**Background**

We build arc-welding cells for small makers of frames, trailers and farm machines. Each cell needs a floor-mounted six-axis welding robot arm. It moves a torch along seams and sometimes handles parts between welds. Our control cabinet stands apart and already holds six amplifiers for 220 V servo motors and a 24 V supply. We need 400 arms a year. This is a middle-priced product: cheaper than a car-factory robot, but it must work two shifts a day.

**Goals**

- Carry 12 kg at the tool flange, with its centre of mass up to 80 mm ahead of the flange and 50 mm off its axis. Carry a 5 kg wire feeder on the arm as well.
- Reach 1420 mm from the base's turning axis to the wrist centre.
- Turn at least 150° each way on the base, bend the wrist at least 120° each way, and turn the tool at least 400° in all for round seams.
- Move the three main axes at 180°/s or more and the wrist axes at 360°/s or more.
- Return to a taught point within 0.05 mm.
- Hold its pose when power fails, and know its position when power returns.
- Let the user renew gear grease in the cell without taking joints apart.

**Constraints**

- Mass: at most 200 kg. It must be liftable by a workshop crane.
- Floor: four M16 anchors on a 340 mm square, as on our present pedestals.
- Tool face: ISO 9409-1-50-4-M6.
- Protection: IP54, in welding dust and spatter, at 0 to 45 °C.
- Safety: ISO 10218-1, with mechanical stops on the three main axes that hold even in a runaway.

# The design

**What the joints must carry**

The worst case is the arm stretched level with 12 kg at the flange and the feeder at the elbow. Link masses are estimates until parts are weighed.

| Axis | Needed, static | Drive, rated / peak |
|---|---|---|
| 1 swing | no gravity load | 650 / 1900 N m |
| 2 shoulder | 170 load + 35 feeder + about 305 links = 510 N m | 650 / 1900 N m |
| 3 elbow | about 175 N m | 215 / 610 N m |
| 4 roll | about 27 N m, wrist bent square | 39 / 98 N m |
| 5 tilt | 12 × 9.81 × 0.211 + 2 = 27 N m | 29 / 74 N m |
| 6 twist | 12 × 9.81 × 0.05 = 6 N m | 16 / 34 N m |

Axis 1 is sized by acceleration. The stretched arm, with its load and the motor's rotor, has about 88 kg m², so 1900 N m brings it to 220°/s in 88 × 3.84 / 1900 = 0.18 s.

**Link lengths and drives**

1. **A plain serial chain.** The shoulder stands 190 mm ahead of axis 1, the upper arm is 600 and the wrist centre lies 617 along and 125 above the elbow: 190 + 600 + √(617² + 125²) = 1420 mm. A parallel rod would keep the elbow motor low, but would limit the elbow's 265° of travel. A balancer is not needed, since 510 N m is within the drive's rating.

2. **One drive for axes 1 and 2.** A 2 kW, 6.4 N m motor turns a cycloidal reducer of 120:1. At 85 percent efficiency that gives 6.4 × 120 × 0.85 = 650 N m, under the reducer's 784. The elbow has a 750 W motor and 106.7:1. Each reducer's own bearings carry the joint.

3. **Motor 1 stands on its axis.** A hollow reducer with the motor beside it would let the cables pass straight up, but needs another gear stage and a second kind of reducer. The price of the coaxial motor is a wide base, because the harness must go round the reducer.

**Turning 340° without a hollow joint**

4. **A drum with a pedestal inside.** The base's drum is 379 mm across at its foot. A 28 mm guard hose rolls in a loop of 140 mm radius round the pedestal. Each run takes half the swing, 85° of its 100°, so 15° remain.

5. **A stop that bends before it breaks loose.** A 20 mm pin under the turret meets a low block at the rear of the base. Drive torque gives 1900 / 0.21 = 9 kN. In a runaway the pin yields at about 1000 N m, or 37 kN on its 27 mm lever, and absorbs the energy. Two 10 mm dowels take the block's shear. Pin and block are then renewed.

**Weight beyond the elbow**

6. **Iron below, aluminium beyond.** Each kilogram at the wrist centre costs the shoulder 12 N m. The base is cast iron; turret and upper arm are ductile iron, which takes the stop lugs and reducer threads. Elbow housing, forearm and tilt housing are A356. The forearm's tube is 80 mm across with a 6 mm wall; peak elbow torque stresses it by 610 N m / 24,000 mm³ = 25 MPa.

7. **Steel under screws on aluminium.** Nine M8 screws hold the elbow to its reducer. A 3 mm C45 ring spreads their heads. Their friction is 9 × 24 kN × 0.15 × 31 mm = 1000 N m against 610, and a dowel backs it.

**Three axes in a slim wrist**

8. **Roll motor in line.** A 400 W motor drives a size 25 strain wave unit of 50:1. A hollow C45 shaft carries the forearm on the unit's bearing and an 80 × 110 ball bearing.

9. **Motors 5 and 6 in the forearm.** Placing them behind the elbow would need concentric shafts along the forearm. Here both motors together load the elbow by only 1.44 kg × 9.81 × 0.48 = 7 N m. Two 3 mm pitch belts carry their drive forward. One turns an 80:1 unit for tilt; the other turns a shaft, two mitre gears and a 50:1 unit for twist. Tilting also turns motor 6's train, which the controller must correct.

**Cables across moving joints**

10. Two 16B connectors feed the arm. A 25 mm conduit runs through the upper arm to the elbow, with a 15 mm branch to motors 3 and 4; motor 2 has a 20 mm conduit of its own. Free lengths of 378 mm at the shoulder and 395 mm at the elbow are set for bends of three diameters or more, so the elbow loop stands well out from the arm.

11. The wrist lead makes two and a half turns inside the elbow barrel, then enters the roll shaft through a window. No arm wiring runs outside the forearm.

12. Every motor has a spring-applied brake and an absolute encoder. Two lithium cells keep the turn counts.

**Making 400 a year**

- Base, turret, upper arm, elbow housing, forearm, tilt housing, wrist covers, connector box and cable outlet: sand cast with cores, then milled. Die-casting tools would not pay at this volume. Draft is mostly 1°, with 2 to 3 mm of stock on machined faces.
- Roll shaft, trunnion, bevel shaft, tool flange, stop pin, eye seats, front ring, elbow motor plate, roll motor flange and small sleeves: turned. Bearing journals are ground.
- Pinions: 16MnCr5, turned, slotted, hobbed, case hardened and ground.
- Stop block: milled C45.
- Carrier ring, tilt washer, wrist motor plates, retainer, turret saddle and twin saddle: laser cut; the two saddles are then formed.
- Gaskets and stop pads: die cut.
- Battery board: FR4, etched and populated.
- Bought: motors, reducers, bearings, belts, pulleys, mitre gears, seals, connectors, conduits and screws.

**Assembly and service**

1. Fit stop block, grease hose, harness clamps and reducer 1 to the base.
2. Dress the turret, lower it on the reducer and screw it through the motor bore; fit motor 1 with its pinion.
3. Screw reducers 2 and 3 to the upper arm, offer it to the turret, screw reducer 2 through the motor bore, then fit motor 2.
4. Fit the elbow housing, carrier ring, plate and motor 3.
5. Fit the roll drive from the rear, and the shaft with its wound lead from the front.
6. Build the wrist on the bench, feed in its tails, screw it on and close the covers.
7. Grease, close the connector box and set the encoders on the slots at each joint.

Grease enters the three main reducers at one end and leaves by a plug at the other.

**Check against the brief**

- Payload and feeder: met on static torque on all axes but tilt, where 27 against 29 N m rests on estimated weight and efficiency; the hand is to be weighed, and the heating of the tilt motor in the closed forearm is to be tested.
- Reach: met, 1420 mm.
- Travel: met; swing ±170°, tilt ±135°, twist 720° in all.
- Speed: to be tested. The drives are set for 220 to 260°/s on the main axes and 440 to 700°/s at the wrist. Motors are ordered for 4,700 rpm on axes 1 to 3 and 6,000 rpm at the wrist, since the elbow needs 260 × 106.7 / 6 = 4,624 and tilt 440 × 80 / 6 = 5,867. Tilt at 360°/s with full load exceeds its continuous power, so it can do that only in short strokes; the cells' cycles are to be checked for this, and motor 5 enlarged if they need more.
- Repeatability of 0.05 mm: to be tested; belts and mitre gears are the doubtful links.
- Remembering position: met by battery-backed encoders; how long the cells bear their 0.5 mA is to be worked out. Holding it: to be tested; each brake is ordered to hold its motor's rated torque, which at the shoulder is 6.4 N m against 510 / 120 = 4.3, and axes 5 and 6 are held through their belts.
- Regreasing: met for axes 1 to 3; missed for the three strain wave units, which must come out. The mitre gears take grease through a plug hole at the rear of the tilt housing and let the old out by one underneath, since a single hole would only let them be topped up. Both are reached between the fork's arms with the wrist bent; whether the grease flushes the gears or passes behind them is to be tested. Before release each strain wave unit needs an inlet and an outlet, within reach without taking a joint apart. This alters castings and the bought tilt and twist units, whose cases are closed, and may cost larger housings; the flushing is then to be tested. The model still lacks these inlets and outlets of the strain wave units.
- Mass: met, an estimated 180 kg against 200, to be confirmed by weighing. Two seats take M10 lifting eyes, which bear 170 kg each at 45°.
- Floor and tool faces: met; four 18 mm holes on a 340 mm square, and four M6 on a 50 mm circle.
- IP54, spatter and 0 to 45 °C: to be tested. A felt strip guards the swing joint, and the wrist is rated no higher than the body.
- Runaway stops: to be tested on all three axes; by calculation 650 J / 1000 N m bends the swing pin 37° of the 55° at which it slips off. The motor's push and top speed, 235°/s, are still to be added, and the pin thickened and its socket, which bears 43 kN at the least, strengthened to suit if it then fails; the lugs of axes 2 and 3 have yet to be calculated. The rest of ISO 10218-1 is to be certified with the cabinet.
- Price: not costed.
- Conduit and coil flex life: to be tested.
- Two shifts a day: not shown; the lives of reducers, bearings and belts must be worked out from the welding cycle.
- Cabinet: 220 V motors and 24 V brakes suit it; the buyer is to say whether its amplifiers give up to 10 A, 30 A peak, and its supply 3.3 A.

design.py (build123d, millimetres) builds the pieces and their assembly, and ends with product, the parts list, where each made piece names the folder of its shop programs. Part 1 of 5:

FILE: design.py
"""Six-axis industrial arm, 12 kg payload, 1420 mm reach.

Pieces are drawn in the robot's own frame: X forward, Y to the motor side, Z up.
Each casting is drawn as poured (blank less core), then its machined features are cut.
"""
from collections import namedtuple
from functools import cache
from math import acos, asin, copysign, cos, degrees, pi, radians, sin, sqrt, tan

from build123d import *


# ---------------------------------------------------------------- skeleton
SHOULDER_X, SHOULDER_Z = 190, 427
ARM_LENGTH, ELBOW_RISE, FOREARM_LENGTH, HAND_LENGTH = 600, 125, 617, 125
LEAN, DROOP = 20.5, 10.5
HOME = Rot(0, 0, 180)
ARM = HOME * Pos(SHOULDER_X, 0, SHOULDER_Z) * Rot(0, -LEAN, 0)
FORE = ARM * Pos(0, 0, ARM_LENGTH) * Rot(0, LEAN + DROOP, 0) * Pos(0, 0, ELBOW_RISE)
WRIST = FORE * Pos(FOREARM_LENGTH, 0, 0)

UP, DOWN, LEFT, RIGHT, FRONT, REAR = (0, 0, 1), (0, 0, -1), (0, 1, 0), (0, -1, 0), (1, 0, 0), (-1, 0, 0)
STANDING, HANGING = (Align.CENTER, Align.CENTER, Align.MIN), (Align.CENTER, Align.CENTER, Align.MAX)
DRAFT, STOCK, BLEND = 1, 3, 5  # sand castings: draft angle, machining stock, radius of inside corners
SLOPE = tan(radians(DRAFT))
PLAY, GRIP, FLOAT = 0.03, 0.008, 0.4  # off the diameter of a spigot; on that of a bearing's ground seat; beside a support bearing's outer ring

# metric screws: pitch, clearance hole, head diameter, key
Metric = namedtuple("Metric", "pitch clear head key")
M = {3: Metric(0.5, 3.4, 5.5, 2.5), 4: Metric(0.7, 4.5, 7, 3), 5: Metric(0.8, 5.5, 8.5, 4), 6: Metric(1, 6.6, 10, 5),
     8: Metric(1.25, 9, 13, 6), 10: Metric(1.5, 11, 16, 8), 12: Metric(1.75, 13.5, 18, 10)}
FINE_PITCH = 1.5  # of the threads over M12
DRILL_POINT = tan(radians(20))  # 140 degree drills
MARK_W, MARK_DEPTH = 6, 4  # zero marks: each joint has a slot on both of its links, and a gauge plate drops into the pair
Dowel = namedtuple("Dowel", "d length pressed")  # ISO 8734, and how deep it is pressed in
LINK_DOWEL, WRIST_DOWEL, STOP_DOWEL, DOWEL_PLAY = Dowel(6, 16, 10), Dowel(4, 10, 5), Dowel(10, 32, 20), 0.1

# Machined features. Each stands on a place whose z looks out of the face.
Holes = namedtuple("Holes", "at d depth kind fine", defaults=["through", None])  # kind: through, blind, counterbore, reamed, dowel, tapped, tapped through; fine: a thread's pitch, if not the usual one
Bore = namedtuple("Bore", "at d depth lead", defaults=[0.5])
Flat = namedtuple("Flat", "at w h r stock")  # a rounded rectangle, cleared down to the place
Land = namedtuple("Land", "at outer inner stock")  # a ring, cleared down to the place


def seat(x, y, z, out):
    return Location(Plane((x, y, z), x_dir=LEFT if out in (FRONT, REAR) else FRONT, z_dir=out))


def ring(place, circle, count, start=0):
    return [place * Rot(0, 0, start + 360 * k / count) * Pos(circle / 2, 0, 0) for k in range(count)]


def grid(place, xs, ys=(0,)):
    return [place * Pos(x, y, 0) for x in xs for y in ys]


def lifted(places, height):
    return [place * Pos(0, 0, height) for place in places]


def polar(radius, angle):
    return radius * cos(radians(angle)), radius * sin(radians(angle))


def pitch_of(d, fine=None):
    return fine or (M[d].pitch if d in M else FINE_PITCH)


def pilot_depth(holes):
    """How deep the tap drill of a blind thread goes at its full diameter."""
    return holes.depth + 3 * pitch_of(holes.d, holes.fine)


def dowel_seat(dowel, place):
    """The hole that a dowel is pressed into."""
    return Holes([place], dowel.d, dowel.pressed + 0.5, "dowel")


def dowel_socket(dowel, place):
    """The hole that slides over it."""
    return Holes([place], dowel.d + DOWEL_PLAY, dowel.length - dowel.pressed + 0.8, "dowel")


def zero_mark(place, start, end, depth=MARK_DEPTH):
    """A slot along the x of a place on a face."""
    return Flat(place * Pos((start + end) / 2, 0, -depth), end - start, MARK_W, MARK_W / 2, depth + 1)


def outline(points, plane=Plane.XY):
    with BuildSketch(plane) as sketch:
        Polygon(*points, align=None)
    return sketch.sketch


def rounded(place, w, h, r):
    """A rounded rectangle, slot or circle on a place."""
    with BuildSketch(Plane(place)) as sketch:
        if w == h == 2 * r:
            Circle(r)
        elif h == 2 * r:
            SlotOverall(w, h)
        elif r:
            RectangleRounded(w, h, r)
        else:
            Rectangle(w, h)
    return sketch.sketch


def disc(place, d):
    return rounded(place, d, d, d / 2)


def sector(place, inner, outer, start, end):
    with BuildSketch(Plane(place)) as sketch:
        with BuildLine():
            a = CenterArc((0, 0), inner, start, end - start)
            b = CenterArc((0, 0), outer, start, end - start)
            Line(a @ 0, b @ 0)
            Line(a @ 1, b @ 1)
        make_face()
    return sketch.sketch


def turn(profile, place=Location(), mode=Mode.ADD):
    """Revolves (radius, height) points about the z of a place."""
    plane = Plane(place)
    revolve(outline(profile, Plane(place * Rot(90, 0, 0))), Axis(plane.origin, plane.z_dir), mode=mode)


def post(radius, low, high):
    return [(0, low), (radius, low), (radius, high), (0, high)]


def draw(sketch, way, ahead, behind=0, draft=DRAFT, mode=Mode.ADD):
    """Extrudes a sketch that lies on the parting, with draft to one side or both."""
    face = sketch.face()
    halves = [Solid.extrude_taper(face if face.normal_at().dot(v) > 0 else -face, v, draft) for v in (Vector(way) * ahead, Vector(way) * -behind) if v.length]
    add(halves[0].fuse(*halves[1:]) if halves[1:] else halves[0], mode=mode)


def cutter(feature):
    """The profile that a hole, bore or land sweeps."""
    if isinstance(feature, Land):
        a, b = feature.inner / 2, feature.outer / 2
        return [(a, 0), (b, 0), (b, feature.stock), (a, feature.stock)]
    r, depth = feature.d / 2, feature.depth
    if isinstance(feature, Bore):
        mouth = [(r + feature.lead, 0), (r, -feature.lead)] if feature.lead else [(r, 0)]
        return [(0, 0), *mouth, (r, -depth), (0, -depth)]
    if feature.kind == "tapped":
        core, deep = r - pitch_of(feature.d, feature.fine) / 2, pilot_depth(feature)
        return [(0, 0), (r, 0), (r, -depth), (core, -depth), (core, -deep), (0, -deep - core * DRILL_POINT)]
    return [(0, 0), (r, 0), (r, -depth), (0, -depth - r * DRILL_POINT * (feature.kind in ("dowel", "blind")))]


def swept(feature):
    """The room that a feature clears."""
    if isinstance(feature, Flat):
        return [Solid.extrude(rounded(feature.at, feature.w, feature.h, feature.r).face(), Plane(feature.at).z_dir * feature.stock)]
    room = Solid.revolve(Face(Wire.make_polygon([(r, 0, z) for r, z in cutter(feature)])), 360, Axis.Z)
    return [place * room for place in (feature.at if isinstance(feature, Holes) else [feature.at])]


def machine(*features):
    add([room for feature in features for room in swept(feature)], mode=Mode.SUBTRACT)


def spur_outline(module, teeth, backlash, height):
    """Involute teeth of 20 degrees, one on the x axis."""
    pitch, pressure = module * teeth / 2, radians(20)
    base, root, tip = pitch * cos(pressure), pitch - 1.25 * module, pitch + module
    low = max(base, root)

    def half(r):
        roll = acos(min(base / r, 1))
        return degrees((pi * module / 2 - backlash) / (2 * pitch) + tan(pressure) - pressure - tan(roll) + roll)

    with BuildSketch(Plane.XY.offset(height)) as sketch:
        with BuildLine():
            for k in range(teeth):
                middle, step = 360 * k / teeth, 360 / teeth
                for side in (-1, 1):
                    ThreePointArc(*[polar(r, middle + side * half(r)) for r in (low, (low + tip) / 2, tip)])
                    if root < low:
                        Line(polar(root, middle + side * half(low)), polar(low, middle + side * half(low)))
                Line(polar(tip, middle - half(tip)), polar(tip, middle + half(tip)))
                Line(polar(root, middle + half(low)), polar(root, middle + step - half(low)))
        make_face()
    return sketch.sketch


# ---------------------------------------------------------------- servo motors (bought), flange face on z = 0, shaft up
Motor = namedtuple("Motor", "frame circle screw pilot boss flange length shaft_d shaft_l key key_from key_to end_screw end_depth")
MAIN_MOTOR = Motor(130, 145, 8, 110, 5, 12, 132, 22, 55, 6, 12, 40, 6, 22)  # servo flange 145 / 110
ELBOW_MOTOR = Motor(80, 90, 6, 70, 3, 8, 104, 19, 35, 6, 8, 28, 6, 18)  # flange 90 / 70
ROLL_MOTOR = Motor(60, 70, 5, 50, 3, 7, 112, 14, 30, 5, 13, 28, 5, 12)  # flange 70 / 50
WRIST_MOTOR = Motor(40, 46, 4, 30, 2.5, 6, 100, 8, 25, 3, 9, 23, 0, 0)  # flange 46 / 30
KEY_RISE = 2.5
HUB_KEY, HUB_KEY_L, HUB_KEY_RISE, HUB_KEYWAY_RISE = WRIST_MOTOR.key, 10, 1.2, 1.4  # DIN 6885 A 3 x 3, in each of the six hubs of axes 5 and 6
HUB_SHAFT_R = WRIST_MOTOR.shaft_d / 2
ENCODER_D, ENCODER_END = 82, 178
MAIN_PLUG_Z, MAIN_PLUG_Y, MAIN_PLUG_X, ENCODER_PLUG_Z, ENCODER_PLUG_X = -110, 18, 102, -160, 86
ELBOW_PLUG_Z, ELBOW_PLUG_X, ROLL_PLUG_Z, ROLL_PLUG_X = -52, 52, -104, 46
WRIST_PLUG_SIZE = (20, 12, 10)
WRIST_PLUGS = [(-2, y, -WRIST_MOTOR.length - WRIST_PLUG_SIZE[2] / 2) for y in (-12, 1)]  # where the leads leave the motor's two angled plugs, which are reached under the opposite cover


def motor_holes(motor, place):
    holes = ring(place, motor.circle, 4, 45)
    return holes[::2] if motor is WRIST_MOTOR else holes


def rotor_profile(motor, gap):
    shaft, drum = motor.shaft_d / 2 + gap / 10, 0.3 * motor.frame + gap
    front, rear, end = -0.15 * motor.length + gap, -0.65 * motor.length - gap, -0.9 * motor.length - gap
    return [(0, motor.shaft_l), (shaft, motor.shaft_l), (shaft, front), (drum, front), (drum, rear), (shaft, rear), (shaft, end), (0, end)]


@cache
def stator_frame(motor):
    """Flange, pilot and a body whose corners are relieved for the screws; inside, the room of the rotor."""
    corner, relief = motor.circle / sqrt(8), M[motor.screw].head / 2 + 1.5
    with BuildPart() as frame:
        with BuildSketch():
            Rectangle(motor.frame, motor.frame)
            fillet(vertices(), 0.13 * motor.frame)
        extrude(amount=-motor.length)
        with BuildSketch(Plane.XY.offset(-motor.flange)):
            with GridLocations(2 * (corner + relief), 2 * (corner + relief), 2, 2):
                RectangleRounded(4 * relief, 4 * relief, relief)
        extrude(amount=-motor.length, mode=Mode.SUBTRACT)
        for part in (0.12, 0.86):  # seams of the end shields
            with BuildSketch(Plane.XY.offset(-round(part * motor.length))):
                Circle(motor.frame)
                RectangleRounded(motor.frame - 1.6, motor.frame - 1.6, 0.13 * motor.frame, mode=Mode.SUBTRACT)
            extrude(amount=-1, mode=Mode.SUBTRACT)
        machine(Holes(motor_holes(motor, Location()), M[motor.screw].clear, motor.flange))
        Cylinder((motor.pilot - PLAY) / 2, motor.boss, align=STANDING)
        turn(rotor_profile(motor, 0.5), mode=Mode.SUBTRACT)
    return frame.part


def make_main_motor_stator():
    motor = MAIN_MOTOR
    with BuildPart() as stator:
        add(stator_frame(motor))
        with BuildSketch(Plane.XY.offset(-20)):  # cooling grooves
            with PolarLocations(motor.frame / 2, 4):
                with GridLocations(0, 8, 1, 9):
                    Rectangle(5, 3)
        extrude(amount=-90, mode=Mode.SUBTRACT)
        extrude(rounded(Pos(0, 0, -motor.length), 100, 100, 32), -10)  # brake shield
        with Locations((0, 0, -motor.length)):
            Cylinder(ENCODER_D / 2, ENCODER_END - motor.length, align=HANGING)
        fillet(stator.edges().group_by(Axis.Z)[0], 3)
        cap_screws = ring(Pos(0, 0, 8 - ENCODER_END), ENCODER_D - 6, 4, 45)
        with Locations(cap_screws):  # the encoder cap's screws, in their notches
            Cylinder(5, 8, align=HANGING, mode=Mode.SUBTRACT)
            Cylinder(2.75, 3, align=HANGING)
        with Locations(ring(Pos(0, 0, -motor.length), 128, 4, 32)):  # tie bolt heads
            Cylinder(4, 4, align=HANGING)
        extrude(rounded(seat(motor.frame / 2 - 3, 0, MAIN_PLUG_Z, FRONT), 74, 42, 5), 15)  # terminal block
        for y in (-MAIN_PLUG_Y, MAIN_PLUG_Y):  # power and brake plugs
            turn([(0, 0), (17, 0), (17, 22), (13, 22), (13, 28), (0, 28)], seat(MAIN_PLUG_X - 28, y, MAIN_PLUG_Z, FRONT))
        extrude(rounded(seat(30, 0, ENCODER_PLUG_Z, FRONT), 38, 32, 4), 34)
        turn([(0, 0), (15, 0), (15, 20), (11, 24), (0, 24)], seat(ENCODER_PLUG_X - 24, 0, ENCODER_PLUG_Z, FRONT))
    return stator.part


def make_elbow_motor_stator():
    with BuildPart() as stator:
        add(stator_frame(ELBOW_MOTOR))
        extrude(rounded(seat(38, 0, -75, FRONT), 36, 56, 3), 8)
        for z in (ELBOW_PLUG_Z, -92):  # power and encoder plugs
            extrude(rounded(seat(38, 0, z, FRONT), 24, 18, 3), ELBOW_PLUG_X - 38)
    return stator.part


def make_roll_motor_stator():
    with BuildPart() as stator:
        add(stator_frame(ROLL_MOTOR))
        extrude(rounded(seat(28, 0, ROLL_PLUG_Z, FRONT), 20, 30, 3), ROLL_PLUG_X - 28)
    return stator.part


def make_wrist_motor_stator():
    with BuildPart() as stator:
        add(stator_frame(WRIST_MOTOR))
        length, width, height = WRIST_PLUG_SIZE
        for x, y, _ in WRIST_PLUGS:  # keyed plugs: one for power and brake, and one for the encoder, whose metal shell takes the screen
            extrude(rounded(Pos(x + length / 2, y, -WRIST_MOTOR.length), length, width, 2), -height)
    return stator.part


def shaft_thread(motor):
    return Holes([Pos(0, 0, motor.shaft_l)], motor.end_screw, motor.end_depth, "counterbore")


def make_rotor(motor):
    r = motor.shaft_d / 2
    with BuildPart() as rotor:
        turn(rotor_profile(motor, 0))
        chamfer(rotor.edges().group_by(Axis.Z)[-1], 0.5)
        middle, length = (motor.key_from + motor.key_to) / 2, motor.key_to - motor.key_from  # of the ISO 773 key, supplied in the shaft
        if motor is WRIST_MOTOR:
            add(swept(hub_keyseat(middle, length)))
        else:
            extrude(rounded(seat(r - 2, 0, middle, FRONT) * Rot(0, 0, 90), length, motor.key - PLAY, (motor.key - PLAY) / 2), 2 + KEY_RISE)
            machine(shaft_thread(motor))
    return rotor.part


def hub_keyseat(middle, length=HUB_KEY_L):
    """The room of a key in one of the wrist's shafts."""
    return Flat(seat(HUB_SHAFT_R + HUB_KEY_RISE - HUB_KEY, 0, middle, FRONT) * Rot(0, 0, 90), length, HUB_KEY, HUB_KEY / 2, HUB_KEY)


def hub_bore():
    """The bore of a pulley or mitre gear, with its keyway."""
    with BuildSketch() as bore:
        Circle(HUB_SHAFT_R + 0.005)
        Rectangle(HUB_SHAFT_R + HUB_KEYWAY_RISE, HUB_KEY + 0.01, align=(Align.MIN, Align.CENTER))
    return bore.sketch


def make_hub_key():
    with BuildPart() as key:
        extrude(rounded(Location(), HUB_KEY_L, HUB_KEY, HUB_KEY / 2), HUB_KEY)
        chamfer(key.edges().group_by(Axis.Z)[0] + key.edges().group_by(Axis.Z)[-1], 0.2)
    return key.part


# ---------------------------------------------------------------- cycloidal reducers (bought) and their pinions
Cycloid = namedtuple("Cycloid", "motor gap carrier recess circle count screw wall lip flange seat back end pilot case_circle case_screw carrier_end module pinion wheel face")
MAIN = Cycloid(MAIN_MOTOR, 92, 140, 10, 90, 12, 10, 20, 14, 190, 29, 55, 73, 160, 175, 8, 60, 1, 20, 60, 10)
SMALL = Cycloid(ELBOW_MOTOR, 87, 94, 14, 62, 9, 8, 20, 17, 133, 24, 44, 62, 113, 123, 5, 51, 0.8, 18, 48, 8)
PINS, CASE_SCREWS, CRANKS, BACKLASH = 40, 16, 3, 0.06
CRANK_D, CRANK_FROM = 16, 22
Gland = namedtuple("Gland", "cord width depth")  # an O-ring and its groove: squeezed 19 to 24 percent
CASE_GLAND, FACE_GLAND, PILOT_GLAND = Gland(2, 2.7, 1.6), Gland(2.5, 3.2, 1.9), Gland(1.5, 2.1, 1.15)
GROOVE_FROM, FACE_RING_BORE = 5, {MAIN: 62, SMALL: 42}
Pinion = namedtuple("Pinion", "start hub hub_end seal_d shank neck neck_from way")
PINION = {MAIN: Pinion(8, 35, 83, 52, 22, 17, 135, 12), SMALL: Pinion(6, 30, 84, 47, 16, 12, 124, 11)}
SEAL_WIDTH, KEYWAY_RISE, RELIEF_WIDTH, BOLT_GUIDE = 7, 2.8, 4, 50
DOWEL_RADIUS, PLUG_THREAD, PLUG_L, PLUG_TAPPED = {MAIN: 60, SMALL: 40}, 10, 10, 13
TAPER_PITCH, TAPER_L, TAPER, TAPER_KEY, TAPER_SOCKET = 1, 8, 16, 5, 4  # grease plugs DIN 906 M10 x 1: the 1:16 taper binds and seals in a parallel port, flush with its face
GREASE_WAY_D, GREASE_WAY_Z = 6, -7  # grease enters at the gear end of a reducer, and leaves between its carrier and the pinion's seal


def crank_radius(unit):
    return unit.module * (unit.pinion + unit.wheel) / 2


def case_holes(unit, place):
    return ring(place, unit.case_circle, CASE_SCREWS, 180 / CASE_SCREWS)


def carrier_holes(unit, place):
    return ring(place, unit.circle, unit.count)


def carrier_dowel(unit, place):
    return place * Pos(*polar(DOWEL_RADIUS[unit], 180 / unit.count))


def grease_way(place, angle, radius):
    """Where the outlet's drilling begins; it runs in to the pinion between two of the carrier's screws."""
    return place * Rot(0, 0, angle) * seat(radius, 0, GREASE_WAY_Z, FRONT)


def grease_outlet(unit, mouth, radius):
    thread = Holes([mouth], PLUG_THREAD, PLUG_TAPPED, "tapped", TAPER_PITCH)
    return [thread, Holes(lifted([mouth], -pilot_depth(thread)), GREASE_WAY_D, radius - pilot_depth(thread) - PINION[unit].hub / 2)]


def pilot_groove(gland, d, z):
    return Land(Pos(0, 0, z - gland.width / 2), d + 1, d - 2 * gland.depth, gland.width)


def carrier_profile(unit, gap):
    r, middle = unit.carrier / 2 + gap, (unit.seat + unit.back) / 2
    return [(0, 0), (r, 0), (r, middle - 8 - gap), (r + 4, middle - 8 - gap), (r + 4, middle + 8 + gap), (r, middle + 8 + gap), (r, unit.carrier_end), (0, unit.carrier_end)]


def make_reducer_case(unit):
    body, flange = (unit.pilot - PLAY) / 2, unit.flange / 2
    room = crank_radius(unit) + unit.module * (unit.wheel / 2 + 1) + 1.5
    with BuildPart() as case:
        turn([(0, unit.lip), (body, unit.lip), (body, unit.seat), (flange, unit.seat), (flange, unit.back), (body, unit.back),
              (body, unit.end - 1), (body - 1, unit.end), (room, unit.end), (room, unit.carrier_end), (0, unit.carrier_end)])
        turn(carrier_profile(unit, 0.02), mode=Mode.SUBTRACT)
        machine(Holes(case_holes(unit, Pos(0, 0, unit.back)), M[unit.case_screw].clear, unit.back - unit.seat), pilot_groove(CASE_GLAND, unit.pilot, unit.back + GROOVE_FROM))
    return case.part


def carrier_threads(unit):
    return Holes(carrier_holes(unit, seat(0, 0, 0, DOWN)), unit.screw, 1.75 * unit.screw, "counterbore")


def make_reducer_carrier(unit):
    with BuildPart() as carrier:
        turn(carrier_profile(unit, -PLAY / 2))
        chamfer(carrier.edges().group_by(Axis.Z)[0], 1)
        top = Pos(0, 0, unit.carrier_end)
        machine(Bore(top, PINION[unit].shank + 5, unit.carrier_end, 0), carrier_threads(unit), dowel_socket(LINK_DOWEL, carrier_dowel(unit, Location()) * Rot(180, 0, 0)),
                Holes(ring(top, 2 * crank_radius(unit), CRANKS), CRANK_D + 0.05, unit.carrier_end - CRANK_FROM))
    return carrier.part


def make_reducer_crank(unit):
    with BuildPart() as crank:
        extrude(spur_outline(unit.module, unit.wheel, BACKLASH, unit.carrier_end + 1), unit.face, dir=UP)
        extrude(disc(Pos(0, 0, CRANK_FROM + 0.1), CRANK_D), unit.carrier_end + 1 - CRANK_FROM)
    return crank.part


def crank_places(unit, place):
    turns = [360 * k / CRANKS for k in range(CRANKS)]
    return [at * Rot(0, 0, 180 + (a * unit.pinion + 180) / unit.wheel) for at, a in zip(ring(place, 2 * crank_radius(unit), CRANKS), turns)]


def pinion_teeth(unit):
    """Where the teeth begin and end, from the motor's flange."""
    start = unit.gap + unit.carrier_end - 1
    return start, start + unit.face + 4


def pinion_outside(unit):
    p, (start, end), tip = PINION[unit], pinion_teeth(unit), unit.module * (unit.pinion / 2 + 1)
    hub, shank, neck = p.hub / 2, p.shank / 2, p.neck / 2
    return [(hub, p.start), (hub, p.hub_end - 3), (hub - 1.2, p.hub_end), (shank + 1.5, p.hub_end), (shank, p.hub_end + 1.5), (shank, p.neck_from - 4),
            (neck, p.neck_from), (neck, start - 7), (tip, start), (tip, end - 0.8), (tip - 0.8, end)]


def pinion_bore(unit):
    motor, start = unit.motor, PINION[unit].start
    r = (motor.shaft_d + 0.02) / 2
    return [(r + 0.5, start), (r, start + 0.5), (r, motor.shaft_l)]


def pinion_drilling(unit):
    """The end bolt's way, from the floor of the bore to the teeth."""
    way, hole, end = PINION[unit].way / 2, M[unit.motor.end_screw].clear / 2, pinion_teeth(unit)[1]
    return [(way, unit.motor.shaft_l), (way, end - BOLT_GUIDE), (hole, end - BOLT_GUIDE + (way - hole) * DRILL_POINT), (hole, end)]


def make_pinion(unit):
    """Input gear, keyed to the motor's shaft and drawn on to its end by a bolt; the seal runs on its hub"""
    motor, p, (start, end), bore = unit.motor, PINION[unit], pinion_teeth(unit), pinion_bore(unit)
    keyway, relief = motor.shaft_d / 2 + KEYWAY_RISE, motor.key_to + 1
    with BuildPart() as gaps:
        extrude(disc(Pos(0, 0, start - 8), 2 * p.shank), end - start + 9)
        extrude(spur_outline(unit.module, unit.pinion, BACKLASH, start - 8), end - start + 9, dir=UP, mode=Mode.SUBTRACT)
    with BuildPart() as pinion:
        turn([*pinion_drilling(unit)[::-1], *bore[::-1], *pinion_outside(unit)])
        add(gaps.part, mode=Mode.SUBTRACT)
        extrude(disc(Pos(0, 0, relief), 2 * keyway + 1.4), RELIEF_WIDTH, mode=Mode.SUBTRACT)  # chip room of the keyway
        extrude(rounded(Pos(keyway / 2, 0, p.start), keyway, motor.key, 0), relief - p.start + 1, mode=Mode.SUBTRACT)
    return pinion.part


def make_main_pinion():
    return make_pinion(MAIN)


def make_elbow_pinion():
    return make_pinion(SMALL)


def carrier_seat(unit, place, bore):
    """What a housing needs for a carrier: place is the carrier's face, z toward the reducer. Gives the features of the reducer side and of the motor side."""
    back, seal, middle = place * Rot(180, 0, 0) * Pos(0, 0, unit.wall), PINION[unit].seal_d, FACE_RING_BORE[unit] + FACE_GLAND.cord
    groove = Land(place * Pos(0, 0, -FACE_GLAND.depth), middle + FACE_GLAND.width, middle - FACE_GLAND.width, FACE_GLAND.depth)  # keeps the grease from the screw holes
    way = Bore(place, PINION[unit].hub + 2 * STOCK, unit.wall - SEAL_WIDTH + 0.5, 0)  # cut with the carrier's seat; the motor's side is centred on it
    outer = [Bore(place * Pos(0, 0, unit.recess), unit.carrier, unit.recess), way, groove, Holes(carrier_holes(unit, place), M[unit.screw].clear, unit.wall + STOCK + 1),
             dowel_seat(LINK_DOWEL, carrier_dowel(unit, place))]
    inner = [Flat(back, bore - 1, bore - 1, (bore - 1) / 2, 14), Bore(back, seal, SEAL_WIDTH + 0.5)]
    return outer, inner


def carrier_core(unit, bore):
    """The core through a carrier's seat, from the reducer's side (z up) to the motor's face."""
    recess, way, room = unit.carrier / 2 - STOCK, PINION[unit].hub / 2, bore / 2 - STOCK
    return [(0, unit.recess + 8), (recess, unit.recess + 8), (recess, STOCK), (way, STOCK), (way, -unit.wall - STOCK), (room, -unit.wall - STOCK), (room, -unit.gap - 8), (0, -unit.gap - 8)]


# ---------------------------------------------------------------- base
FOOT, FOOT_CLIP, FOOT_TOP, FOOT_UNDER, FOOT_PAD = 406, 26, 21, 3, 100
ANCHORS, ANCHOR_D, DOWEL_X, DOWEL_Y = 340, 18, 118, 174  # M16 anchors on a square
JACKS = ((-160, 160), (-132, 132))  # levelling screws
DISC_UNDER = 260  # of the turret
FELT_D, FELT_W, FELT_T, FELT_SQUEEZE = 364, 6, 3, 0.3  # a soft strip, butted to a ring, that wipes the turret's disc
DRUM_R, DRUM_TOP, DRUM_WALL = 189.5, DISC_UNDER - FELT_T + FELT_SQUEEZE, 9
PEDESTAL_R, PEDESTAL_WALL = 98, 12
SWING_Z = 233  # carrier face of axis 1
SWING = seat(0, 0, SWING_Z, DOWN)
PEDESTAL_TOP, PILOT_DEPTH, GEAR_ROOM = SWING_Z - MAIN.back, 19, 30
BOX_W, BOX_H, BOX_R, BOX_DEPTH, BOX_Z, BOX_WALL, BOX_BACK = 240, 178, 20, 43, 111, 5, 7
NECK_X, NECK_TOP = -204, 200
GASKET, GASKET_ROOM, LIP, GASKET_INSET = 1.5, 1, 1.5, 1.7  # foam, squeezed by a third when the lip round it seats
BOX_SCREWS_X, BOX_SCREWS_Y = (-108, 108), (-67, 0, 67)
BOX_SEAT = seat(NECK_X, 0, BOX_Z, REAR) * Rot(0, 0, 180)
# The stop block is low, so that the pin meets it far from its socket and bends before its mounts give
STOP_Z, STOP_WIDTH, STOP_DEPTH, STOP_RISE = 209, 32, 58, 9  # the row of its screws, and the upstand that the pin meets
WINGS_W, WINGS_H, WINGS_T, STOP_SCREWS, STOP_DOWELS = 104, 16, 32, (-25, 25), (-40, 40)
STOP_X, STOP_BOSS_T, STOP_EDGE = -190, 27, 1.5 * STOP_DOWEL.d  # its seat lies inside the pin's path, so that the iron can stand this far round the dowels
STOP_BOSS_W, STOP_BOSS_TOP, STOP_FACE_H = 2 * (STOP_DOWELS[1] + STOP_EDGE), STOP_Z + STOP_EDGE, 28
MARK_BOSS_FACE = 193  # of the zero mark above it, which the pin passes
STOP_SEAT = seat(STOP_X, 0, STOP_Z, REAR) * Rot(0, 0, 180)
GREASE_INLET = seat(-176, -98, NECK_TOP - 1, UP)  # a hose leads from it to the port under reducer 1
GREASE_PORT = Rot(0, 0, 360 / CASE_SCREWS) * seat(-PEDESTAL_R, 0, PEDESTAL_TOP - GEAR_ROOM + 5, REAR)
LOOP_R, GUARD_ANGLE, CLAMP_ANGLE, LOOP_RUN = 140, 120, 135, 100  # the harness loops round the pedestal in a guard hose; degrees
BASE_CLAMP, BASE_GUARD_CLAMP = [Rot(0, 0, angle) * Pos(LOOP_R, 0, FOOT_TOP) for angle in (CLAMP_ANGLE, GUARD_ANGLE)]
CLAMP_EAR = 8  # from a conduit's side to the clamp's screw
MAIN_CONDUIT, SHOULDER_CONDUIT, ELBOW_CONDUIT = 25, 20, 15
INSERT_D, INSERT_L, GUARD_D = 32, 20, 28  # at each end of the loop a rubber insert grips the four leads; the guard has a 25 bore
BASE_EARTH = BOX_SEAT * Pos(0, 74, 0) * Rot(0, 0, -90)  # on the bare joint face, inside the box


def clamp_holes(place, conduit):
    return grid(place, (-conduit / 2 - CLAMP_EAR, conduit / 2 + CLAMP_EAR))


FEET = ((FOOT_PAD - FOOT) / 2, (FOOT - FOOT_PAD) / 2)
BASE_UNDER = [
    *[Flat(place, FOOT_PAD + 20, FOOT_PAD + 20, 0, 8) for place in grid(seat(0, 0, 0, DOWN), FEET, FEET)],
    Holes(grid(seat(0, 0, 0, DOWN), (-ANCHORS / 2, ANCHORS / 2), (-ANCHORS / 2, ANCHORS / 2)), ANCHOR_D, FOOT_TOP),
    Holes(grid(seat(0, 0, 0, DOWN), *JACKS), 10, FOOT_TOP, "tapped through"),
    Holes(grid(seat(DOWEL_X, 0, 0, DOWN), (0,), (-DOWEL_Y, DOWEL_Y)), 10, FOOT_TOP, "reamed")]
BASE_DATUM = Flat(seat(FOOT / 2 + 14.3, 0, FOOT_TOP + 1, DOWN), 30, FOOT, 0, FOOT_TOP + 5)  # the front edge is milled where the gate is cut off
FLOOR_HOLES = Holes(ring(seat(0, 0, FOOT_UNDER, DOWN), 2 * LOOP_R, 4), PLUG_THREAD, FOOT_TOP - FOOT_UNDER, "tapped through")  # hold it on the mill, then plugged
BASE_TOP = [Land(Pos(0, 0, DRUM_TOP), 390, 340, 6), Land(Pos(0, 0, PEDESTAL_TOP), 210, 146, 6),
            Bore(Pos(0, 0, PEDESTAL_TOP), MAIN.pilot, PILOT_DEPTH, 1), Holes(case_holes(MAIN, Pos(0, 0, PEDESTAL_TOP)), 8, 16, "tapped"),
            zero_mark(Pos(0, 0, DRUM_TOP - 1) * Rot(0, 0, 180), MARK_BOSS_FACE - MARK_W, MARK_BOSS_FACE + 12)]
BASE_INLET = [Holes([GREASE_INLET * Pos(0, 0, 2)], 18, 2, "counterbore"), Holes([GREASE_INLET], PLUG_THREAD, 14, "tapped through")]
BASE_REAR = [Flat(seat(NECK_X, 0, 132, REAR), 290, 260, 0, 20), Flat(seat(STOP_X, 0, NECK_TOP + STOP_FACE_H / 2, REAR), STOP_BOSS_W + 20, STOP_FACE_H, 0, 2 * STOCK),
             Holes(grid(BOX_SEAT, BOX_SCREWS_X, BOX_SCREWS_Y), 5, 10, "tapped"),
             Holes(grid(STOP_SEAT, STOP_SCREWS), 8, 15, "tapped"), *[dowel_seat(STOP_DOWEL, place) for place in grid(STOP_SEAT, STOP_DOWELS)], Holes([BASE_EARTH], 5, 11, "tapped")]
BASE_INSIDE = [Holes([GREASE_PORT], PLUG_THREAD, 20, "tapped"), Holes(clamp_holes(BASE_CLAMP, INSERT_D) + clamp_holes(BASE_GUARD_CLAMP, GUARD_D), 5, 11, "tapped")]


@cache
def base_blank():
    a, b, pad = FOOT / 2, FOOT / 2 - FOOT_CLIP, FOOT / 2 - FOOT_PAD
    parting, top, neck_back = Plane.XY.offset(FOOT_UNDER), DRUM_TOP + STOCK, NECK_X - 5.5
    with BuildPart() as neck:
        draw(rounded(Pos((neck_back - 100) / 2, 0, FOOT_UNDER), -neck_back - 100, BOX_W + 6, 0), UP, NECK_TOP - FOOT_UNDER)
        fillet(neck.edges().group_by(Axis.Z)[-1].filter_by(Axis.X), BOX_R)
    with BuildPart() as blank:
        draw(outline([(a, b), (b, a), (-b, a), (-a, b), (-a, -b), (-b, -a), (b, -a), (a, -b)], parting), UP, FOOT_TOP - FOOT_UNDER)
        turn([(0, FOOT_TOP), (DRUM_R, FOOT_TOP), (DRUM_R - (top - FOOT_TOP) * SLOPE, top), (0, top)])
        fillet([e for e in blank.edges().filter_by(GeomType.CIRCLE) if e.radius > DRUM_R - 0.1], 4)
        for turn_by in (0, 90, 180, 270):  # feet
            draw(outline([(a, pad), (a, b), (b, a), (pad, a), (pad, pad)], parting.rotated((0, 0, turn_by))), DOWN, FOOT_UNDER + STOCK, draft=2)
        for place in grid(Pos(0, 0, FOOT_TOP), (-ANCHORS / 2, ANCHORS / 2), (-ANCHORS / 2, ANCHORS / 2)):  # washer seats
            turn([(0, 1), (20, 1), (18, -1), (0, -1)], place, Mode.SUBTRACT)
        add(neck.part)
        draw(rounded(Pos(STOP_X + 11.5, 0, NECK_TOP - 5), 30, STOP_BOSS_W, 0), UP, STOP_BOSS_TOP - NECK_TOP + 5)  # seat of the stop block
        draw(rounded(Pos(7 - MARK_BOSS_FACE, 0, STOP_Z), 15.6, 20, 0), UP, DRUM_TOP - STOP_Z - 1)  # boss of the zero mark
    return blank.part


@cache
def pedestal_core():
    hollow, roof = PEDESTAL_R - PEDESTAL_WALL, PEDESTAL_TOP - GEAR_ROOM - PEDESTAL_WALL
    with BuildPart() as core:
        turn([(0, 0), (hollow, 0), (hollow - roof * SLOPE, roof - 8), (hollow - 11, roof), (0, roof)])
    return core.part


@cache
def base_core():
    """The ring in which the harness loops, and its window to the connector box"""
    wall, top, pedestal, gears = DRUM_R - DRUM_WALL, DRUM_TOP + STOCK, PEDESTAL_TOP + STOCK, MAIN.pilot / 2 - STOCK
    with BuildPart() as core:
        turn([(0, top), (wall - (top - FOOT_TOP) * SLOPE, top), (wall, FOOT_TOP + 4), (wall - 4, FOOT_TOP), (PEDESTAL_R + 4, FOOT_TOP), (PEDESTAL_R, FOOT_TOP + 4),
              (PEDESTAL_R, pedestal), (gears, pedestal), (gears, PEDESTAL_TOP - GEAR_ROOM + 3), (gears - 3, PEDESTAL_TOP - GEAR_ROOM), (0, PEDESTAL_TOP - GEAR_ROOM)])
        extrude(rounded(Pos(STOP_X, 0, STOP_BOSS_TOP), 2 * STOP_BOSS_T, DRUM_R, 0), -40, mode=Mode.SUBTRACT)  # a flat across the wall backs the stop block's seat
        extrude(rounded(BOX_SEAT * Pos(0, 0, -18), BOX_W - 22, BOX_H - 22, 12), -66)
        extrude(rounded(BOX_SEAT * Pos(0, 0, -20), BOX_W - 50, BOX_H - 44, 15), 32)
    return core.part


def make_base():
    with BuildPart() as base:
        add(base_blank())
        add([base_core(), pedestal_core()], mode=Mode.SUBTRACT)
        machine(FLOOR_HOLES, BASE_DATUM, *BASE_UNDER, *BASE_TOP, *BASE_INLET, *BASE_REAR, *BASE_INSIDE)
    return base.part


CONNECTOR_X, CONNECTOR_CUT, CONNECTOR_SCREWS = (-62, 62), (86, 35), ((-51.5, 51.5), (-16, 16))  # size 16B bulkhead housings, upright; each is 57 wide over its levers
BOARD_W, BOARD_H, BOARD_T, BOARD_Z, BOARD_HOLES = 150, 48, 1.6, 29, ((-70, 70), (-19, 19))  # it stands between the connectors
CELL_X, CELL_Y = 58, 4  # the plus ends of the cells
BOARD_SEAT = seat(0, 0, BOARD_Z, DOWN) * Rot(0, 0, 90)
CONNECTOR_SEATS, VENT = [Pos(x, 0, BOX_DEPTH) * Rot(0, 0, 90) for x in CONNECTOR_X], Pos(0, 45, BOX_DEPTH)
BOX_INSIDE = [Flat(seat(0, 0, 0, DOWN), BOX_W + 20, BOX_H + 20, 0, 5), Flat(seat(0, 0, GASKET_ROOM, DOWN), BOX_W - 2 * LIP, BOX_H - 2 * LIP, BOX_R - LIP, GASKET_ROOM),
              *[Flat(p, 16, 16, 8, 4) for p in grid(BOARD_SEAT, *BOARD_HOLES)],
              Holes(grid(BOARD_SEAT, *BOARD_HOLES), 3, 7.5, "tapped")]
BOX_OUTSIDE = [*[Flat(p * Pos(0, 0, -BOX_BACK - 1), *CONNECTOR_CUT, 4.5, BOX_BACK + 2) for p in CONNECTOR_SEATS],
               Holes([h for p in CONNECTOR_SEATS for h in grid(p, *CONNECTOR_SCREWS)], 4, BOX_BACK, "tapped through"), Holes([VENT], PLUG_THREAD, BOX_BACK, "tapped through"),
               Holes(grid(Pos(0, 0, BOX_DEPTH), BOX_SCREWS_X, BOX_SCREWS_Y), M[5].clear, BOX_DEPTH)]


BOX_ROOM = (BOX_W - 2 * BOX_WALL, BOX_H - 2 * BOX_WALL, BOX_R - BOX_WALL)
THIN_STOCK = 2  # on the joint faces of the small castings


@cache
def connector_box_blank():
    with BuildPart() as blank:
        draw(rounded(Pos(0, 0, -THIN_STOCK), BOX_W, BOX_H, BOX_R), UP, BOX_DEPTH + THIN_STOCK)
        fillet(blank.edges().group_by(Axis.Z)[-1], 4)
    return blank.part


@cache
def connector_box_core():
    under, ceiling = Pos(0, 0, -THIN_STOCK), BOX_DEPTH - BOX_BACK
    with BuildPart() as core:
        draw(rounded(under, *BOX_ROOM), UP, ceiling + THIN_STOCK)
        fillet(core.edges().group_by(Axis.Z)[-1], 3)
        for x in BOX_SCREWS_X:  # screw bosses
            for y in BOX_SCREWS_Y:
                draw(rounded(under * Pos(x + copysign(10, x), y + (copysign(10, y) if y else 0), 0), 34, 34 if y else 14, 6.5), UP, BOX_DEPTH, draft=-DRAFT, mode=Mode.SUBTRACT)
        for place in grid(BOARD_SEAT, *BOARD_HOLES):  # board posts
            turn([(0, 2), (4, 2), (5, BOARD_Z - ceiling - 1), (0, BOARD_Z - ceiling - 1)], place, Mode.SUBTRACT)
    return core.part


def make_connector_box():
    with BuildPart() as box:
        add(connector_box_blank())
        add(connector_box_core(), mode=Mode.SUBTRACT)
        machine(*BOX_INSIDE, *BOX_OUTSIDE)
    return box.part


BOX_GASKET, BOX_GASKET_WINDOW = (BOX_W - 2 * GASKET_INSET, BOX_H - 2 * GASKET_INSET, BOX_R - GASKET_INSET), (BOX_W - 42, BOX_H - 14, 10)


def make_box_gasket():
    with BuildPart() as gasket:
        with BuildSketch():
            RectangleRounded(*BOX_GASKET)
            RectangleRounded(*BOX_GASKET_WINDOW, mode=Mode.SUBTRACT)
            with Locations(grid(Location(), BOX_SCREWS_X, BOX_SCREWS_Y)):
                Circle(M[5].clear / 2, mode=Mode.SUBTRACT)
        extrude(amount=GASKET)
    return gasket.part


def make_battery_board():
    with BuildPart() as board:
        with BuildSketch():
            Rectangle(BOARD_W, BOARD_H)
            with Locations(grid(Location(), *BOARD_HOLES)):
                Circle(1.6, mode=Mode.SUBTRACT)
            for turn_by in (0, 180):  # pegs of the two cell holders
                with Locations(Pos(0, CELL_Y) * Rot(0, 0, turn_by) * Pos(-CELL_X, 0)):
                    with Locations((2.75, 6), (49.25, -6)):
                        Circle(1.3, mode=Mode.SUBTRACT)
        extrude(amount=BOARD_T)
    return board.part


CONNECTOR_FLANGE, CONNECTOR_TAIL = 4, 22
LEVER, LEVER_PIVOT, LEVER_GAP, LEVER_T, LEVER_OVER = [(24, 10), (36, 8), (62, 20), (62, 30), (52, 31), (43, 43), (31, 43), (24, 33)], (30, 16), 45, 2.5, 57  # a lever's cheek, seen from the side


def make_connector():
    with BuildPart() as connector:
        extrude(rounded(Location(), 113, 43, 4), CONNECTOR_FLANGE)
        extrude(rounded(Location(), 93, 41, 5), 27)
        extrude(rounded(Pos(0, 0, 27), 84, 33, 3), -14, mode=Mode.SUBTRACT)
        with Locations(grid(Pos(0, 0, 13), range(-30, 31, 12), (-8, 8))):  # contacts
            Cylinder(1.5, 10, align=STANDING)
        for end in (Location(), Rot(0, 0, 180)):  # two locking levers, drawn shut; they swing out over the housing's ends
            for y, way in ((LEVER_GAP / 2, LEFT), (-LEVER_GAP / 2, RIGHT)):
                extrude(outline(LEVER, Plane(end * seat(0, y, 0, RIGHT))), LEVER_T, dir=Plane(end * seat(0, 0, 0, way)).z_dir)
                turn(post(3.5, -3, (LEVER_OVER - LEVER_GAP) / 2), end * seat(LEVER_PIVOT[0], y, LEVER_PIVOT[1], way))
            extrude(rounded(end * Pos(59.5, 0, 21), 4, LEVER_GAP + LEVER_T, 0), 8)
        extrude(rounded(Location(), 78, 31, 2), -CONNECTOR_TAIL)  # the insert's terminals
        machine(Holes(grid(Pos(0, 0, CONNECTOR_FLANGE), *CONNECTOR_SCREWS), M[4].clear, CONNECTOR_FLANGE))
    return connector.part


STOP_HEIGHT, STOP_CORNER, STOP_SLOPE = WINGS_H + STOP_RISE, 2, 30
STOP_OUTLINE = Flat(Pos(0, STOP_RISE / 2, 0), WINGS_W, STOP_HEIGHT, STOP_CORNER, STOP_DEPTH)
_wings = (-(STOP_WIDTH + 40) / 2, (STOP_WIDTH + 40) / 2)
STOP_WINGS = [Flat(place, 40, 45, 0, STOP_DEPTH - WINGS_T) for place in grid(Pos(0, STOP_RISE / 2, WINGS_T), _wings)]
STOP_SHOULDERS = [Flat(place, 40, WINGS_T + 22, 0, STOP_RISE) for place in grid(seat(0, WINGS_H / 2, WINGS_T / 2, LEFT), _wings)]
STOP_HOLES = Holes(grid(Pos(0, 0, WINGS_T), STOP_SCREWS), M[8].clear, WINGS_T)
STOP_SOCKETS = [dowel_socket(STOP_DOWEL, place) for place in grid(seat(0, 0, 0, DOWN), STOP_DOWELS)]
STOP_BACK = Flat(Pos(0, -WINGS_H / 2, STOP_DEPTH - 1) * Rot(-STOP_SLOPE, 0, 0) * Pos(0, STOP_HEIGHT / 2, 0), STOP_WIDTH + 4, 2 * STOP_HEIGHT, 0, 18)


def make_stop_block():
    """Its two dowels take the blow in shear; the screws keep it from tipping off its seat."""
    with BuildPart() as block:
        add(swept(STOP_OUTLINE))
        machine(*STOP_WINGS, *STOP_SHOULDERS, STOP_HOLES, *STOP_SOCKETS, STOP_BACK)
    return block.part


PAD_L, PAD_W, PAD_T, PAD_R = 20, 12, 3, 2
PAD_HOLES = Holes(grid(Pos(0, 0, PAD_T), (-4.5, 4.5)), 3, PAD_T)  # give the rubber room to bulge


def make_stop_pad(width=PAD_W):
    """Cushions a slow overrun; a crash crushes it, the metal behind it stops the arm, and it is renewed."""
    with BuildPart() as pad:
        extrude(rounded(Location(), PAD_L, width, PAD_R), PAD_T)
        machine(PAD_HOLES)
    return pad.part


def make_base_stop_pad():
    return make_stop_pad(STOP_RISE)


def make_felt_strip():
    with BuildPart() as felt:
        turn([((FELT_D + way * FELT_W) / 2, z) for way, z in ((-1, 0), (1, 0), (1, FELT_T), (-1, FELT_T))])
    return felt.part


# ---------------------------------------------------------------- turret: parted at Y = 0
DISC_R, DISC_TOP, HUB_D = 197, 271, 176
DISC_CAST, DIP_D = DISC_UNDER - 2 * STOCK, 340  # inside this circle the underside stays as cast and dips into the drum
TOWER_R, TOWER_TOP, MOTOR_WELL = 97, 405, 87
MOTOR_1_Z = SWING_Z + MAIN.gap
HOUSING_R, SHOULDER_Y = 89, -35  # the shoulder housing, and the carrier face of axis 2
SHOULDER = seat(SHOULDER_X, SHOULDER_Y, SHOULDER_Z, RIGHT)
MOTOR_2_Y, HOUSING_BACK = SHOULDER_Y + MAIN.gap, SHOULDER_Y - MAIN.recess
NECK_LEFT, NECK_RIGHT, NECK_HOLE, NECK_HOLE_D = 54, 44, (108, 315), 34
NECK = [(60, 263), (138, 263), (138, 284), (243, 357), (SHOULDER_X, SHOULDER_Z), (104, 440), (88, 412), (60, 398)]
TOWER = [(-110, 263), (110, 263), (110, TOWER_TOP), (18, TOWER_TOP), (-72, MOTOR_1_Z + STOCK + 2), (-110, MOTOR_1_Z + STOCK + 2)]
LUG_X, LUG_R, LUG_BLEND, LUG_HALF, CROWN_R, PIN_BOSS_R = 210, 26, 20, 40, 19, 8
LUG_TOP, CROWN_TOP, PIN_BOSS_TOP = 288, 294, 302
RAIL_X, RAIL_END, RAIL_TOP, RAIL_HOLES = (-40, 40), 185, 277, (115, 170)
RAIL_TAPPED = 10  # the rails' holes stay blind over the drum
EYE_D, EYE_H, EYE_THREAD, EYE_BUSH, EYE_BUSH_L = 38, 13, 10, 20, 12
EYE_SEATS = [Pos(-118, 86, DISC_TOP - 3), Pos(SHOULDER_X - 4, 10, SHOULDER_Z + HOUSING_R - 3)]
OUTLET_SEAT = Pos(-60, -134, DISC_TOP - 4)
OUTLET_L, OUTLET_W, OUTLET_H, OUTLET_WALL, OUTLET_SCREWS = 88, 60, 55, 9, ((-12, 28), (-25, 25))
OUTLET_GRIP = 4
MOTOR_1_LEAD, LEAD_HOLE_D = (-122, 0), 36  # passes the plugs of motor 1
TURRET_CLAMP = Pos(40, -123.5, DISC_TOP - 4) * Rot(0, 0, 90)
LUG_RADII = {MAIN: (97, 111), SMALL: (68.5, 82.5)}
TURRET_STOP = (197, 268)  # degrees forward from upright
SHOULDER_MARK, ELBOW_MARK = 2, 169  # degrees likewise; the marks meet with the upper arm upright and the forearm square to it

SWING_OUTLET_ANGLE, SHOULDER_OUTLET_ANGLE, SWING_OUTLET_Z = 165, 135, 274
SWING_WAY, SHOULDER_OUTLET = grease_way(SWING, -SWING_OUTLET_ANGLE, HUB_D / 2), grease_way(SHOULDER, SHOULDER_OUTLET_ANGLE, HOUSING_R)
SWING_OUTLET = Rot(0, 0, SWING_OUTLET_ANGLE) * Pos(TOWER_R - 1, 0, SWING_OUTLET_Z) * Rot(0, 45, 0)  # slants down to the way, whose own mouth in the drum stays plugged
PIN_D, PIN_L, PIN_HEAD, PIN_COLLAR, PIN_FLATS = 20, 41, 30, 5, 27
PIN_SOCKET, PIN_STUD = 30, 8
PIN_TAPPED = Holes([seat(LUG_X, 0, DISC_UNDER + PIN_SOCKET, DOWN)], PIN_STUD, PIN_BOSS_TOP - DISC_UNDER - PIN_SOCKET, "tapped through")
HANGING_CLAMP, HANGING_GUARD_CLAMP = [place * seat(0, 0, DISC_UNDER - 2 - FOOT_TOP, DOWN) for place in (BASE_CLAMP, BASE_GUARD_CLAMP)]  # hold the upper run of the harness


def about_y(x, y, z):
    """A place on an axis across the arm, whose angles count forward from upright."""
    return Location(Plane((x, y, z), x_dir=UP, z_dir=LEFT))


def rim_mark(x, y, z, angle, radius):
    """The zero mark in the rim of a housing, facing that of the upper arm's lug."""
    return zero_mark(about_y(x, y, z) * Rot(180, 0, -angle), radius - 10, radius + 8)


_swing_outer, _swing_inner = carrier_seat(MAIN, SWING, MAIN_MOTOR.pilot)
_shoulder_outer, _shoulder_inner = carrier_seat(MAIN, SHOULDER, MAIN_MOTOR.pilot)
_disc_under = seat(0, 0, DISC_UNDER, DOWN)
_motor_1, _motor_2 = Pos(0, 0, MOTOR_1_Z), seat(SHOULDER_X, MOTOR_2_Y, SHOULDER_Z, LEFT)
OUTLET_HOLES = [seat(*p.position, DOWN) for p in grid(OUTLET_SEAT * Pos(0, 0, -OUTLET_GRIP), *OUTLET_SCREWS)]
TURRET_UNDER = [Land(_disc_under, 480, DIP_D, 8), Land(SWING * Pos(0, 0, MAIN.recess), 184, 124, 8), *_swing_outer,
                Flat(seat(*OUTLET_SEAT.position, DOWN), 66, 38, 10, 13), *[Flat(seat(*place.position, DOWN), 64, 64, 32, 4) for place in (HANGING_CLAMP, HANGING_GUARD_CLAMP)],
                Bore(seat(LUG_X, 0, DISC_UNDER, DOWN), PIN_HEAD, PIN_SOCKET),
                Holes(lifted(OUTLET_HOLES, 8), 8, 8, "counterbore"), Bore(seat(*MOTOR_1_LEAD, DISC_CAST, DOWN), LEAD_HOLE_D, 19, 0),
                zero_mark(_disc_under * Rot(0, 0, 180), DISC_R - MARK_DEPTH, DISC_R + 10, 9)]
TURRET_SEATS = [Flat(Pos(0, -149, DISC_TOP - 4), 400, 100, 0, 5), Flat(Pos(0, 153, RAIL_TOP), 130, 100, 0, 7), Flat(_motor_1, MAIN_MOTOR.frame + 6, MAIN_MOTOR.frame + 6, 25, 4)]
TURRET_TOP = [Bore(_motor_1, MAIN_MOTOR.pilot, 19), *_swing_inner, Holes(motor_holes(MAIN_MOTOR, _motor_1), 8, 18, "tapped through"),
              *[Flat(p, EYE_D + 2, EYE_D + 2, EYE_D / 2 + 1, 5) for p in EYE_SEATS]]
TURRET_JIG = [Holes(grid(Pos(0, 0, RAIL_TOP), RAIL_X, RAIL_HOLES), 8, RAIL_TAPPED, "tapped"), Holes(EYE_SEATS[:1], EYE_BUSH, 14, "tapped through"), Holes(EYE_SEATS[1:], EYE_BUSH, 15, "tapped"),
              Holes(OUTLET_HOLES, M[4].clear, 8), Holes(clamp_holes(TURRET_CLAMP, SHOULDER_CONDUIT), 5, 12, "tapped through"),
              Holes(clamp_holes(HANGING_CLAMP, INSERT_D) + clamp_holes(HANGING_GUARD_CLAMP, GUARD_D), 5, 13, "tapped through"),
              *grease_outlet(MAIN, SWING_WAY, HUB_D / 2), *grease_outlet(MAIN, SHOULDER_OUTLET, HOUSING_R), Holes(lifted([SWING_OUTLET], 8), PLUG_THREAD + 1, 8, "counterbore"),
              Holes([SWING_OUTLET], GREASE_WAY_D, (SWING_OUTLET_Z - SWING_WAY.position.Z) * sqrt(2) - 1, "blind"), Holes([SWING_OUTLET], PLUG_THREAD, PLUG_TAPPED, "tapped", TAPER_PITCH), PIN_TAPPED]
TURRET_LEFT = [Land(_motor_2, 186, 96, 5), Bore(_motor_2, MAIN_MOTOR.pilot, MAIN.gap - MAIN.wall - STOCK), *_shoulder_inner, Holes(motor_holes(MAIN_MOTOR, _motor_2), 8, 16, "tapped")]
TURRET_RIGHT = [Land(SHOULDER * Pos(0, 0, MAIN.recess), 2 * HOUSING_R + 2, 124, 5), *_shoulder_outer, rim_mark(SHOULDER_X, HOUSING_BACK, SHOULDER_Z, SHOULDER_MARK, HOUSING_R)]


def boss(profile, low, high, place=Location()):
    """A round body about Z whose ends are roofed, so that it draws from the parting at Y = 0."""
    reach = max(r for r, _ in profile) + 1
    with BuildPart() as body:
        turn(profile, place)
        draw(outline([(-300, low), (300, low), (300, high), (-300, high)], Plane.XZ), LEFT, reach, reach, mode=Mode.INTERSECT)
    return body.part


def stop_lug(place, unit, angles, length):
    """A block that reaches out over the reducer, into the path of the upper arm's lug."""
    (inner, outer), (start, end), draft = LUG_RADII[unit], angles, 1.6
    loft([sector(place, inner, outer, start, end), sector(place * Pos(0, 0, -length), inner + draft, outer - draft, start + 1.2, end - 1.2)], ruled=True)


def pin_lug():
    """Holds the stop pin; it blends into the disc's rim and runs back to the neck."""
    low, rear, front = DISC_UNDER - STOCK, 130, LUG_X + LUG_R + 1
    with BuildPart() as lug:
        with BuildSketch(Plane.XY.offset(low - 1)):
            Circle(DISC_R)
            with Locations((LUG_X, 0)):
                Circle(LUG_R)
            fillet([v for v in vertices() if v.X > 0 and abs(v.Y) > 1], LUG_BLEND)
        extrude(amount=LUG_TOP - low + 2)
        draw(outline([(rear, low), (front, low), (front, LUG_TOP), (rear, LUG_TOP)], Plane.XZ), LEFT, LUG_HALF, LUG_HALF, mode=Mode.INTERSECT)
    return lug.part


@cache
def turret_blank():
    shoulder = about_y(SHOULDER_X, 0, SHOULDER_Z)
    with BuildPart() as tower:
        turn(post(TOWER_R, 250, 420))
        draw(outline(TOWER, Plane.XZ), LEFT, TOWER_R + 1, TOWER_R + 1, mode=Mode.INTERSECT)
    with BuildPart() as neck:
        draw(outline(NECK, Plane.XZ), LEFT, NECK_LEFT, NECK_RIGHT)
        fillet([e for e in neck.edges() if abs(e.center().Y) > NECK_RIGHT - 0.1 and 270 < e.center().Z < 340 and e.center().X > 130], 8)
    with BuildPart() as blank:
        add([tower.part, neck.part])
        fillet([e for e in blank.edges().filter_by(Axis.Z) if 75 < e.center().X < TOWER_R and e.length > 100], 2 * BLEND)
        add(boss([(0, 240), (DISC_R, 240), (DISC_R, DISC_TOP - 6), (DISC_R - 12, DISC_TOP + 1), (0, DISC_TOP + 1)], DISC_CAST, DISC_TOP))
        fillet([e for e in blank.edges(Select.NEW) if abs(e.center().Z - DISC_TOP) < 3], BLEND)
        add(boss(post(HUB_D / 2, 200, DISC_UNDER + 2), SWING_Z - MAIN.recess - STOCK - 1, 300))
        add(pin_lug())
        for radius, top in ((CROWN_R, CROWN_TOP), (PIN_BOSS_R, PIN_BOSS_TOP)):  # the roof of the pin's socket, and the boss that takes its thread
            add(boss(post(radius, LUG_TOP - 2, top + 2), DISC_UNDER, top, Pos(LUG_X, 0, 0)))
        draw(disc(shoulder, 2 * HOUSING_R), LEFT, MOTOR_2_Y + STOCK, STOCK - HOUSING_BACK)
        stop_lug(shoulder, MAIN, TURRET_STOP, 86)
        for x in RAIL_X:  # seats for a spool holder
            draw(rounded(seat(x, 0, RAIL_TOP - 5, LEFT), 24, 21, 0), LEFT, RAIL_END)
        r = NECK_HOLE_D / 2
        turn([(0, -60), (r + 1.5, -60), (r - 0.5, 0), (r + 1.5, 60), (0, 60)], seat(NECK_HOLE[0], 0, NECK_HOLE[1], LEFT), Mode.SUBTRACT)
        for middle in (0, 90, 180, 270):  # pockets between the motor's screws
            draw(sector(shoulder * Pos(0, 0, MOTOR_2_Y + STOCK + 1), 62, 81, middle - 29, middle + 29), RIGHT, 34, draft=2, mode=Mode.SUBTRACT)
    return blank.part


@cache
def swing_core():
    with BuildPart() as core:
        turn(carrier_core(MAIN, MAIN_MOTOR.pilot), SWING)
        turn([(0, 266), (76, 266), (81, 271), (81, 302), (76, 307), (0, 307)])
        turn(post(MOTOR_WELL, MOTOR_1_Z + STOCK, 445))
    return core.part


@cache
def shoulder_core():
    with BuildPart() as core:
        turn(carrier_core(MAIN, MAIN_MOTOR.pilot), SHOULDER)
    return core.part


def make_turret():
    with BuildPart() as turret:
        add(turret_blank())
        add([swing_core(), shoulder_core()], mode=Mode.SUBTRACT)
        machine(*TURRET_UNDER, *TURRET_SEATS, *TURRET_TOP, *TURRET_JIG, *TURRET_LEFT, *TURRET_RIGHT)
    return turret.part


PIN_TOP, PIN_RELIEF_D, PIN_RELIEF_W = PIN_BOSS_TOP - DISC_UNDER, 6, 2.65
_shank, _head, _stud = PIN_D / 2, (PIN_HEAD - 0.05) / 2, PIN_STUD / 2
PIN_PROFILE = [(_shank - 1, -PIN_L), (_shank, 1 - PIN_L), (_shank, -PIN_COLLAR - 2), (_shank + 1.5, -PIN_COLLAR), (_head, -PIN_COLLAR), (_head, PIN_SOCKET - 1), (_head - 1, PIN_SOCKET),
               (_stud, PIN_SOCKET), (_stud, PIN_TOP - 0.8), (_stud - 0.8, PIN_TOP)]
PIN_SPANNER = [Flat(seat(way * (PIN_FLATS + PIN_HEAD) / 2, 0, 0, DOWN), PIN_HEAD, PIN_HEAD, 0, PIN_COLLAR) for way in (1, -1)]
